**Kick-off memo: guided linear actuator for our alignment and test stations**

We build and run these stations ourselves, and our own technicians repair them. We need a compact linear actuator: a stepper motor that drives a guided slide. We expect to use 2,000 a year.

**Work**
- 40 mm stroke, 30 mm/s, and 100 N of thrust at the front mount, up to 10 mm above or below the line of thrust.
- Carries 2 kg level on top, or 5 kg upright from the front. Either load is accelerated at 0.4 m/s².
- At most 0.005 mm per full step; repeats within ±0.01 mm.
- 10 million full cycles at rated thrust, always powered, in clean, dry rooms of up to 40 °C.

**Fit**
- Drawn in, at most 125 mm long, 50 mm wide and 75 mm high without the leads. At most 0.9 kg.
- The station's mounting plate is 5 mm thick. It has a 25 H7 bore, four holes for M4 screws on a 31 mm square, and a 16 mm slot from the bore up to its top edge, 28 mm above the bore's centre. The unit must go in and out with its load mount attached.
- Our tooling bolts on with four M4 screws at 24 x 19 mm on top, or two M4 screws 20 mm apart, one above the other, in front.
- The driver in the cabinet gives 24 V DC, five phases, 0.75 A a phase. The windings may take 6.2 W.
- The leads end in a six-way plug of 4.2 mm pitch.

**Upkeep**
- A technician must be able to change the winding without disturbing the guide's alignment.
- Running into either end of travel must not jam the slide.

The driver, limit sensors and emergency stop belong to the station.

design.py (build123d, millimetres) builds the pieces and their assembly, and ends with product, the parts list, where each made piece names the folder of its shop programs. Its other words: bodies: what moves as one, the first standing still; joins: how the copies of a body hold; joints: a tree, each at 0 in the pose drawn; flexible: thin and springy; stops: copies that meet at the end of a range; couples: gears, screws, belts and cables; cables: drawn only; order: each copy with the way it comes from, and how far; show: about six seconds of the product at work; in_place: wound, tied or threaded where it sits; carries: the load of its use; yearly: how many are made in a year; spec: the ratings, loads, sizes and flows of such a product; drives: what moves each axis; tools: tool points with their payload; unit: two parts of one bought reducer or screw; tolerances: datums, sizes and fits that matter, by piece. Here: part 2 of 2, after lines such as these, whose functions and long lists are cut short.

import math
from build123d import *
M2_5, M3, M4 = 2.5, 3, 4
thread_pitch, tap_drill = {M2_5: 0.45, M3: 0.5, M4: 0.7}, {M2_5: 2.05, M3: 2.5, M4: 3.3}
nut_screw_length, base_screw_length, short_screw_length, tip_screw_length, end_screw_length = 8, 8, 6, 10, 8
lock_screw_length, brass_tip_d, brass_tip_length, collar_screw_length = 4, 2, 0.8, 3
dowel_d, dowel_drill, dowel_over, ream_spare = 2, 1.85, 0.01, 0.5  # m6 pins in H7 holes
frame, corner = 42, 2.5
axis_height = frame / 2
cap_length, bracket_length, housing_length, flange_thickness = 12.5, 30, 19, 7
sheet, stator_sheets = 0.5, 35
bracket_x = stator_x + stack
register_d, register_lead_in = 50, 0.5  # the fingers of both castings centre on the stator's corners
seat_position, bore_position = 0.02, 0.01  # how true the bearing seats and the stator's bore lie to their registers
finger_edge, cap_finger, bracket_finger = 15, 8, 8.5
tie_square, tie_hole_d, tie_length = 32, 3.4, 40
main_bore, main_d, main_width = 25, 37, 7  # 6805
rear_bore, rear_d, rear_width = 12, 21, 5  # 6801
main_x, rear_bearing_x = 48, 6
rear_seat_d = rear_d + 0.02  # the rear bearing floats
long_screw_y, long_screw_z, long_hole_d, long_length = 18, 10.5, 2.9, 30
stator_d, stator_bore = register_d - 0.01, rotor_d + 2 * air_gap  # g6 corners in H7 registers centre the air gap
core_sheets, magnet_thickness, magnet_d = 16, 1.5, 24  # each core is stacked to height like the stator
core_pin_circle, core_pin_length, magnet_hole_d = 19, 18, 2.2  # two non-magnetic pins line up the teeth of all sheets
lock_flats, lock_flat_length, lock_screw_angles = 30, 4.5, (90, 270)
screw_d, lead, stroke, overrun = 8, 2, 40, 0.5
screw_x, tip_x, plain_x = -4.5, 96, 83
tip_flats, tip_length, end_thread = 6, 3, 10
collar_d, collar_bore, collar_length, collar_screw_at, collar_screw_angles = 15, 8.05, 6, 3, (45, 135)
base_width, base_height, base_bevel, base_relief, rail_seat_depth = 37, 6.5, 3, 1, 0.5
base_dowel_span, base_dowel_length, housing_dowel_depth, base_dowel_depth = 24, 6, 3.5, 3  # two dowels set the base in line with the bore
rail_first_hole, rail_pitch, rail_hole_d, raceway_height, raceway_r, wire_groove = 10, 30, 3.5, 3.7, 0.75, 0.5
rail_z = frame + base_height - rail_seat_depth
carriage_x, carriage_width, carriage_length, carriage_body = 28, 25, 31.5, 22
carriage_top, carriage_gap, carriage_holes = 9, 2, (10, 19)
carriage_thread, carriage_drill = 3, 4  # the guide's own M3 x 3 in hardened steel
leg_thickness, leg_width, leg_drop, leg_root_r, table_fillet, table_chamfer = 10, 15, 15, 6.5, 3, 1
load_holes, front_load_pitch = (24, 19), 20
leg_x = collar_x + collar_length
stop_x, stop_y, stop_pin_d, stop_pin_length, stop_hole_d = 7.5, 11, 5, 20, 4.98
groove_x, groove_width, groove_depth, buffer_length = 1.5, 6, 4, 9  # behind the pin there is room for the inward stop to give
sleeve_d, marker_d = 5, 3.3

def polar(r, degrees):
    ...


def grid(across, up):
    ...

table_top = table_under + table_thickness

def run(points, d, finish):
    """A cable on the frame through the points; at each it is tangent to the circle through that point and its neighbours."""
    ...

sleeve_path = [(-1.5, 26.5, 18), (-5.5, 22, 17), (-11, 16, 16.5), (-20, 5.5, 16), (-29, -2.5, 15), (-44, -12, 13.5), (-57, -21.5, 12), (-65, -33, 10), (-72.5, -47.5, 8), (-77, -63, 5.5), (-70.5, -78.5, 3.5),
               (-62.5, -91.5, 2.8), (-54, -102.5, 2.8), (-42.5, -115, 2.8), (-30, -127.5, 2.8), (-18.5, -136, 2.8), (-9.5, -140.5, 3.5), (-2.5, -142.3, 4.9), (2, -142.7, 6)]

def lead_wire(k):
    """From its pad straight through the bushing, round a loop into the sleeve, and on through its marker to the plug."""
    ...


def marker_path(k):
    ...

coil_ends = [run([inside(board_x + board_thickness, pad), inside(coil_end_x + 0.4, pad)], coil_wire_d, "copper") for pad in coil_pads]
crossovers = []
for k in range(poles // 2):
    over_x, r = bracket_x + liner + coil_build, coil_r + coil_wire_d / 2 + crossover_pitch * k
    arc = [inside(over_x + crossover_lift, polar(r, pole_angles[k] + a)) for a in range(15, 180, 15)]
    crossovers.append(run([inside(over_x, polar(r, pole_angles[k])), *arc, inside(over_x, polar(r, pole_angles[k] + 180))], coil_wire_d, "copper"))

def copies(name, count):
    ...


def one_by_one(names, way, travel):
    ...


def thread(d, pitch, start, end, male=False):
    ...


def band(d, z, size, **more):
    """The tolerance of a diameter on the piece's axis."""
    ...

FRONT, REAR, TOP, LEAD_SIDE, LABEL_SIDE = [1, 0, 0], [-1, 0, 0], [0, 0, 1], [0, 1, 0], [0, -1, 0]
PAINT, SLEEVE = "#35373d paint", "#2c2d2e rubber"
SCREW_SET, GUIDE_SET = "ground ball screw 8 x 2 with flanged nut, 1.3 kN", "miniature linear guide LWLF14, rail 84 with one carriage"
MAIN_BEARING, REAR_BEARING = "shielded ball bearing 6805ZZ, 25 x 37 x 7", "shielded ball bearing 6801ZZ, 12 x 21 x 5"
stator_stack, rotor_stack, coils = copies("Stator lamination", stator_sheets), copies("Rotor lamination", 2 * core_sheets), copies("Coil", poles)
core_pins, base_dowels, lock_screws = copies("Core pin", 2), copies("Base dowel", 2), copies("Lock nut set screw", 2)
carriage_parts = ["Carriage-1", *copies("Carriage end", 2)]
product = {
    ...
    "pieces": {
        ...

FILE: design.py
        "Guide base": {"folder": "guide_base", "material": "aluminium 6061-T6", "finish": "aluminium"},
        "Table": {"folder": "table", "material": "aluminium 6061-T6", "finish": "aluminium"},
        "Stop buffer": {"folder": "stop_buffer", "material": "rubber NBR", "finish": "black rubber"},
        "Stop ring": {"folder": "stop_ring", "material": "rubber NBR", "finish": "black rubber"},
        "Motor label": {"folder": "motor_label", "material": "PET", "finish": "white plastic"},
        "Model label": {"folder": "model_label", "material": "PET", "finish": "white plastic"},
        "Warning label": {"folder": "warning_label", "material": "PET", "finish": "#f5c400 plastic"},
        "Coil": {"bought": "stator coil of enamelled copper wire 0.22, 42 turns, 1.03 ohm, 0.75 A", "material": "copper", "finish": "copper", "grams": 0.79},  # only the wire is bought, and wound on the pole
        "Rotor magnet": {"bought": "NdFeB ring magnet N38H, 24 x 14.1 x 1.5 with two pin holes, rated 120 C, axially oriented, supplied unmagnetised", "material": "steel", "finish": "nickel", "grams": 3.2},
        "Main inner ring": {"bought": MAIN_BEARING, "material": "bearing steel 100Cr6", "finish": "steel", "grams": 10},
        "Main outer ring": {"bought": MAIN_BEARING, "material": "bearing steel 100Cr6", "finish": "steel", "grams": 12},
        "Preload shim": {"bought": "shim ring 33.5 x 36.9 x 0.1, graded from 0.05 to 0.15", "material": "spring steel", "finish": "steel", "grams": 0.15},
        "Rear inner ring": {"bought": REAR_BEARING, "material": "bearing steel 100Cr6", "finish": "steel", "grams": 2.7},
        "Rear outer ring": {"bought": REAR_BEARING, "material": "bearing steel 100Cr6", "finish": "steel", "grams": 3.3},
        "Wave washer": {"bought": "wave spring washer 17.5 x 20.5 x 0.2, 2.2 high, for a 21 mm bearing", "material": "spring steel", "finish": "blackened steel", "grams": 0.15, "flexible": True},
        "Ball screw": {"bought": SCREW_SET, "material": "steel", "finish": "steel", "grams": 33,
                       "threads": [thread(M4, thread_pitch[M4], (0, 0, screw_x), (0, 0, screw_x + end_thread)), thread(M4, thread_pitch[M4], (0, 0, tip_x), (0, 0, tip_x - end_thread))]},
        "Ball nut": {"bought": SCREW_SET, "material": "steel", "finish": "steel", "grams": 63},
        "Grease bead": {"bought": "lithium ball-screw grease", "material": "grease", "finish": "#b8900f plastic", "grams": 0.02},
        "Rail": {"bought": GUIDE_SET, "material": "stainless steel 420", "finish": "nickel", "grams": 46},
        "Carriage": {"bought": GUIDE_SET, "material": "stainless steel 420", "finish": "stainless steel", "grams": 19,
                     "threads": [thread(M3, thread_pitch[M3], (x, y, carriage_top), (x, y, carriage_top - carriage_thread)) for x, y in grid(*carriage_holes)]},
        "Carriage end": {"bought": GUIDE_SET, "material": "acetal (POM)", "finish": "black plastic", "grams": 1},
        "Plug": {"bought": "Mini-Fit Jr plug 2 x 3 with five crimp contacts for AWG26, 2 A", "material": "PA6", "finish": "#deded2 plastic", "grams": 2.5},
        "Tie screw": {"bought": f"ISO4762 M3x{tie_length}", "finish": "zinc steel"},
        "Flange screw": {"bought": f"ISO7045 M2.5x{long_length}", "finish": "blackened steel"},
        "Nut screw": {"bought": f"ISO4762 M2.5x{nut_screw_length}"},
        "Base screw": {"bought": f"ISO4762 M3x{base_screw_length}", "finish": "steel"},
        "Rail screw": {"bought": f"ISO4762 M3x{short_screw_length}", "finish": "steel"},
        "Table screw": {"bought": f"ISO4762 M3x{short_screw_length}", "finish": "steel"},
        "Tip screw": {"bought": f"ISO4762 M4x{tip_screw_length}", "finish": "steel"},
        "Core pin": {"bought": f"ISO2338 {dowel_d}x{core_pin_length}", "material": "stainless steel 303", "finish": "stainless steel"},
        "Base dowel": {"bought": f"ISO2338 {dowel_d}x{base_dowel_length}", "finish": "steel"},
        "Stop pin": {"bought": f"hardened dowel pin ISO 8734, {stop_pin_d} x {stop_pin_length}", "material": "bearing steel 100Cr6", "finish": "steel", "grams": 3.1},
        "Lock nut set screw": {"bought": f"brass-tipped set screw M3 x {lock_screw_length}", "material": "steel", "finish": "blackened steel", "grams": 0.15,
                               "threads": [thread(M3, thread_pitch[M3], (0, 0, 0), (0, 0, brass_tip_length - lock_screw_length), male=True)]},
        "Collar set screw": {"bought": f"ISO4026 M3x{collar_screw_length}"},
        "End screw": {"bought": "low binding head screw M4 x 8, cross recess", "material": "steel", "finish": "nickel", "grams": 1.2, "threads": [thread(M4, thread_pitch[M4], (0, 0, 0), (0, 0, -end_screw_length), male=True)]},
    },
    "bodies": {
        "frame": ["Motor bracket-1"],
        "rotor": ["Rotor shaft-1", *rotor_stack, "Rotor magnet-1", *core_pins, *copies("Main inner ring", 2), "Rear inner ring-1", "Lock nut-1", *lock_screws, "Ball nut-1", *copies("Nut screw", 4)],
        "slide": ["Ball screw-1", "Grease bead-1", "End washer-1", "End screw-1", "Set collar-1", *copies("Collar set screw", 2), "Table-1", "Stop pin-1", *copies("Table screw", 4), "Tip screw-1", *carriage_parts],
    },
    "joins": [  # every screw and the lock nut also go in with thread locker, which is not listed
        *[[a, b, "glue"] for a, b in zip(stator_stack, stator_stack[1:])],  # baked varnish
        *[[name, other, "press"] for name in rotor_stack for other in ["Rotor shaft-1", *core_pins]], ["Rotor magnet-1", "Rotor shaft-1", "glue"],
        ["Slot insulator-1", stator_stack[0], "glue"], ["Slot insulator-2", stator_stack[-1], "glue"],  # impregnated with the winding
        *[[name, "Slot insulator-1", "tie"] for name in coils],
        ["Connection board-1", "Slot insulator-1", "glue"], ["Coil cover-1", "Slot insulator-2", "glue"],
        *[[name, "Rotor shaft-1", "press"] for name in [*copies("Main inner ring", 2), "Rear inner ring-1"]],
        *[[name, "Front housing-1", "press"] for name in base_dowels], ["Stop pin-1", "Table-1", "press"], ["Stop buffer-1", "Guide base-1", "glue"], ["Stop ring-1", "Front flange-1", "glue"],
        ["Motor label-1", "Motor bracket-1", "glue"], ["Model label-1", "Front housing-1", "glue"],
        *[[name, "Motor bracket-1", "glue"] for name in copies("Warning label", 2)],
    ],
    "joints": [
        {"name": "stroke", "type": "slide", "on": "frame", "moves": "slide", "at": [carriage_x, 0, rail_z + raceway_height], "axis": FRONT, "range": [0, stroke]},
        {"name": "rotor", "type": "hinge", "on": "frame", "moves": "rotor", "at": [main_x + main_width, 0, axis_height], "axis": FRONT},
    ],
    "stops": [{"joint": "stroke", "at": -overrun, "between": ["Set collar-1", "Stop ring-1"]}, {"joint": "stroke", "at": stroke + overrun, "between": ["Stop pin-1", "Stop buffer-1"]}],
    "couples": [{"follows": "rotor", "drive": "stroke", "ratio": -360 / lead, "between": ["Ball nut-1", "Ball screw-1"], "unit": True}],
    # The motor holds about 0.11 N m. At 900 rpm a phase needs about 9 V of the 24, so it keeps its current and gives 0.084.
    # Less 0.02 of drag, that is 181 N through the screw at 90%. Speeding 5 kg upward at 0.4 m/s2 asks 165 N, as the rotor acts as 280 kg.
    "drives": [{"joint": "stroke", "by": ["Stator lamination-9", "Rotor lamination-24"], "rated": 100, "peak": 181, "speed": 30, "brake": False}],
    # The table takes 0.5 N m in pitch, 0.25 in yaw and 0.8 in roll: the full thrust and the 5 kg upright load go on the leg's two holes, in line with the screw.
    "tools": [{"on": "Table-1", "at": [carriage_x, 0, axis_height + table_top], "payload_kg": 2}],  # level
    # The mounting plate is 5 thick, with a 16 slot from its 25 H7 bore to its edge: the screw drops in between flange and leg, and the table stays on.
    # Supply: one rail, the 24 V DC five-phase driver in the host's cabinet, which regulates 0.75 A (1.54 V) a phase.
    # Motor: driver > plug (2 A a contact) > five AWG26 leads (2.2 A; each carries 1.5 A at most) > connection board > five phases in a pentagon.
    # A phase is two opposite coils and a crossover, wound so that both poles face the rotor with the same polarity.
    # It has no brake, encoder, sensor or fan; the host has the limit sensors, its stop button cuts the driver's 24 V, and it guards the table's leg.
    "cables": [run(sleeve_path, sleeve_d, SLEEVE), *[lead_wire(k) for k in range(5)], *[run(marker_path(k), marker_d, "#e6cfa6 plastic") for k in range(5)], *coil_ends, *crossovers],
    "order": [
        {"group": "stator", "steps": [
            {"put": stator_stack[:1]}, *one_by_one(stator_stack[1:], FRONT, 5),
            {"put": ["Slot insulator-1"], "from": REAR, "travel": 15}, {"put": ["Slot insulator-2"], "from": FRONT, "travel": 15},
            {"put": coils, "in_place": "wound"},
            {"put": ["Connection board-1"], "from": REAR, "travel": 10}, {"put": ["Coil cover-1"], "from": FRONT, "travel": 10}]},
        {"group": "cores", "steps": [
            {"put": rotor_stack[:1]}, {"put": core_pins, "from": REAR, "travel": 5},
            *one_by_one([*rotor_stack[1:core_sheets], "Rotor magnet-1", *rotor_stack[core_sheets:]], REAR, 20)]},
        {"group": "rotor", "steps": [
            {"put": ["Rotor shaft-1"]}, {"put": ["@cores"], "from": REAR, "travel": 30},  # the teeth are ground and washed here, with the magnet still dead
            {"put": ["Main inner ring-1", "Main outer ring-1"], "from": FRONT, "travel": 25},
            {"put": ["Preload shim-1"], "from": FRONT, "travel": 20},  # centred on the outer ring, and held there by grease
            {"put": ["Main inner ring-2", "Main outer ring-2"], "from": FRONT, "travel": 25},
            {"put": ["Lock nut-1"], "from": FRONT, "travel": 12},
            *[{"put": [name], "from": [0, *polar(1, angle)], "travel": 10} for name, angle in zip(lock_screws, lock_screw_angles)],
            {"put": ["Rear inner ring-1", "Rear outer ring-1"], "from": REAR, "travel": 10}]},
        {"group": "cap", "steps": [
            {"put": ["Rear cap-1"]}, {"put": ["Wave washer-1"], "from": FRONT, "travel": 20}]},
        {"group": "table", "steps": [
            {"put": ["Table-1"]}, {"put": ["Stop pin-1"], "from": TOP, "travel": 25}]},
        {"put": ["Motor bracket-1"]},
        {"put": ["@rotor"], "from": FRONT, "travel": 60},
        {"put": ["@stator"], "from": REAR, "travel": 35},  # the coil cover leads it over the rotor, which is not yet magnetic
        {"put": ["Lead bushing-1"], "from": LEAD_SIDE, "travel": 15},
        {"put": ["@cap"], "from": REAR, "travel": 25},
        {"put": copies("Tie screw", 4), "from": FRONT, "travel": 70},  # the closed motor is then magnetised in a coil, and turned by hand to feel for rubbing
        {"put": ["Ball nut-1", "Ball screw-1"], "from": FRONT, "travel": 80},
        {"put": copies("Nut screw", 4), "from": FRONT, "travel": 35},
        {"put": ["Front housing-1"], "from": FRONT, "travel": 40},
        {"put": ["Front flange-1"], "from": FRONT, "travel": 25},
        {"put": copies("Flange screw", 4), "from": FRONT, "travel": 45},
        {"put": ["Grease bead-1"], "in_place": "poured"},  # brushed on
        {"put": ["End washer-1"], "from": REAR, "travel": 10},
        {"put": ["End screw-1"], "from": REAR, "travel": 12},
        {"put": ["Stop ring-1"], "from": FRONT, "travel": 15},
        {"put": ["Set collar-1"], "from": FRONT, "travel": 15},
        {"put": base_dowels, "from": TOP, "travel": 10},
        {"put": ["Guide base-1"], "from": TOP, "travel": 10},
        {"put": ["Stop buffer-1"], "from": TOP, "travel": 10},
        {"put": copies("Base screw", 4), "from": TOP, "travel": 15},
        {"put": ["Rail-1"], "from": TOP, "travel": 10},  # pushed against the seat's flank on the label side
        {"put": copies("Rail screw", 2), "from": TOP, "travel": 12},
        {"put": carriage_parts, "from": REAR, "travel": 50},
        {"put": ["@table"], "path": [[2, 0, 0], [0, 0, 65]]},
        {"put": copies("Table screw", 4), "from": TOP, "travel": 12},
        {"put": ["Tip screw-1"], "from": FRONT, "travel": 18},  # the stroke is run once before the table's screws are tightened
        *[{"put": [name], "from": [0, *polar(1, angle)], "travel": 25} for name, angle in zip(copies("Collar set screw", 2), collar_screw_angles)],
        {"put": ["Motor label-1", "Model label-1", "Warning label-1"], "from": LABEL_SIDE, "travel": 10},
        {"put": ["Warning label-2"], "from": LEAD_SIDE, "travel": 10},
        {"put": ["Plug-1"], "from": TOP, "travel": 20},
    ],
    "show": [{"move": {"stroke": stroke}, "seconds": 2.2}, {"move": {"stroke": stroke / 2}, "seconds": 1.2}, {"move": {"stroke": 0.75 * stroke}, "seconds": 0.8}, {"move": {"stroke": 0}, "seconds": 1.8}],
    "carries": [{"on": ["Table-1"], "newtons": 20}],
    "tolerances": {  # the fits that set the air gap
        "Rear cap": {"features": [band(register_d, cap_length + cap_finger / 2, "H7"), band(rear_seat_d, rear_bearing_x + rear_width / 2, "H7", position=seat_position)]},
        "Motor bracket": {"features": [band(register_d, -bracket_finger / 2, "H7"), band(main_d, main_x + main_width - bracket_x, "H7", position=seat_position)]},
        "Stator lamination": {"features": [band(stator_d, sheet / 2, "h6"), band(stator_bore, sheet / 2, "H7", position=bore_position)]},
    },
    "spec": {"grams": 800, "volts": 24, "watts": 6.2, "mates": [["Front flange-1", "holes 31"]],
             "loads": [{"on": "Table-1", "newtons": 100, "way": REAR, "at": [leg_x + leg_thickness, 0, axis_height + front_load_pitch / 2]},
                       {"on": "Stop pin-1", "newtons": 300, "way": REAR, "at": [stop_x + stop_pin_d / 2, stop_y, frame + base_height - groove_depth / 2]}]},
}
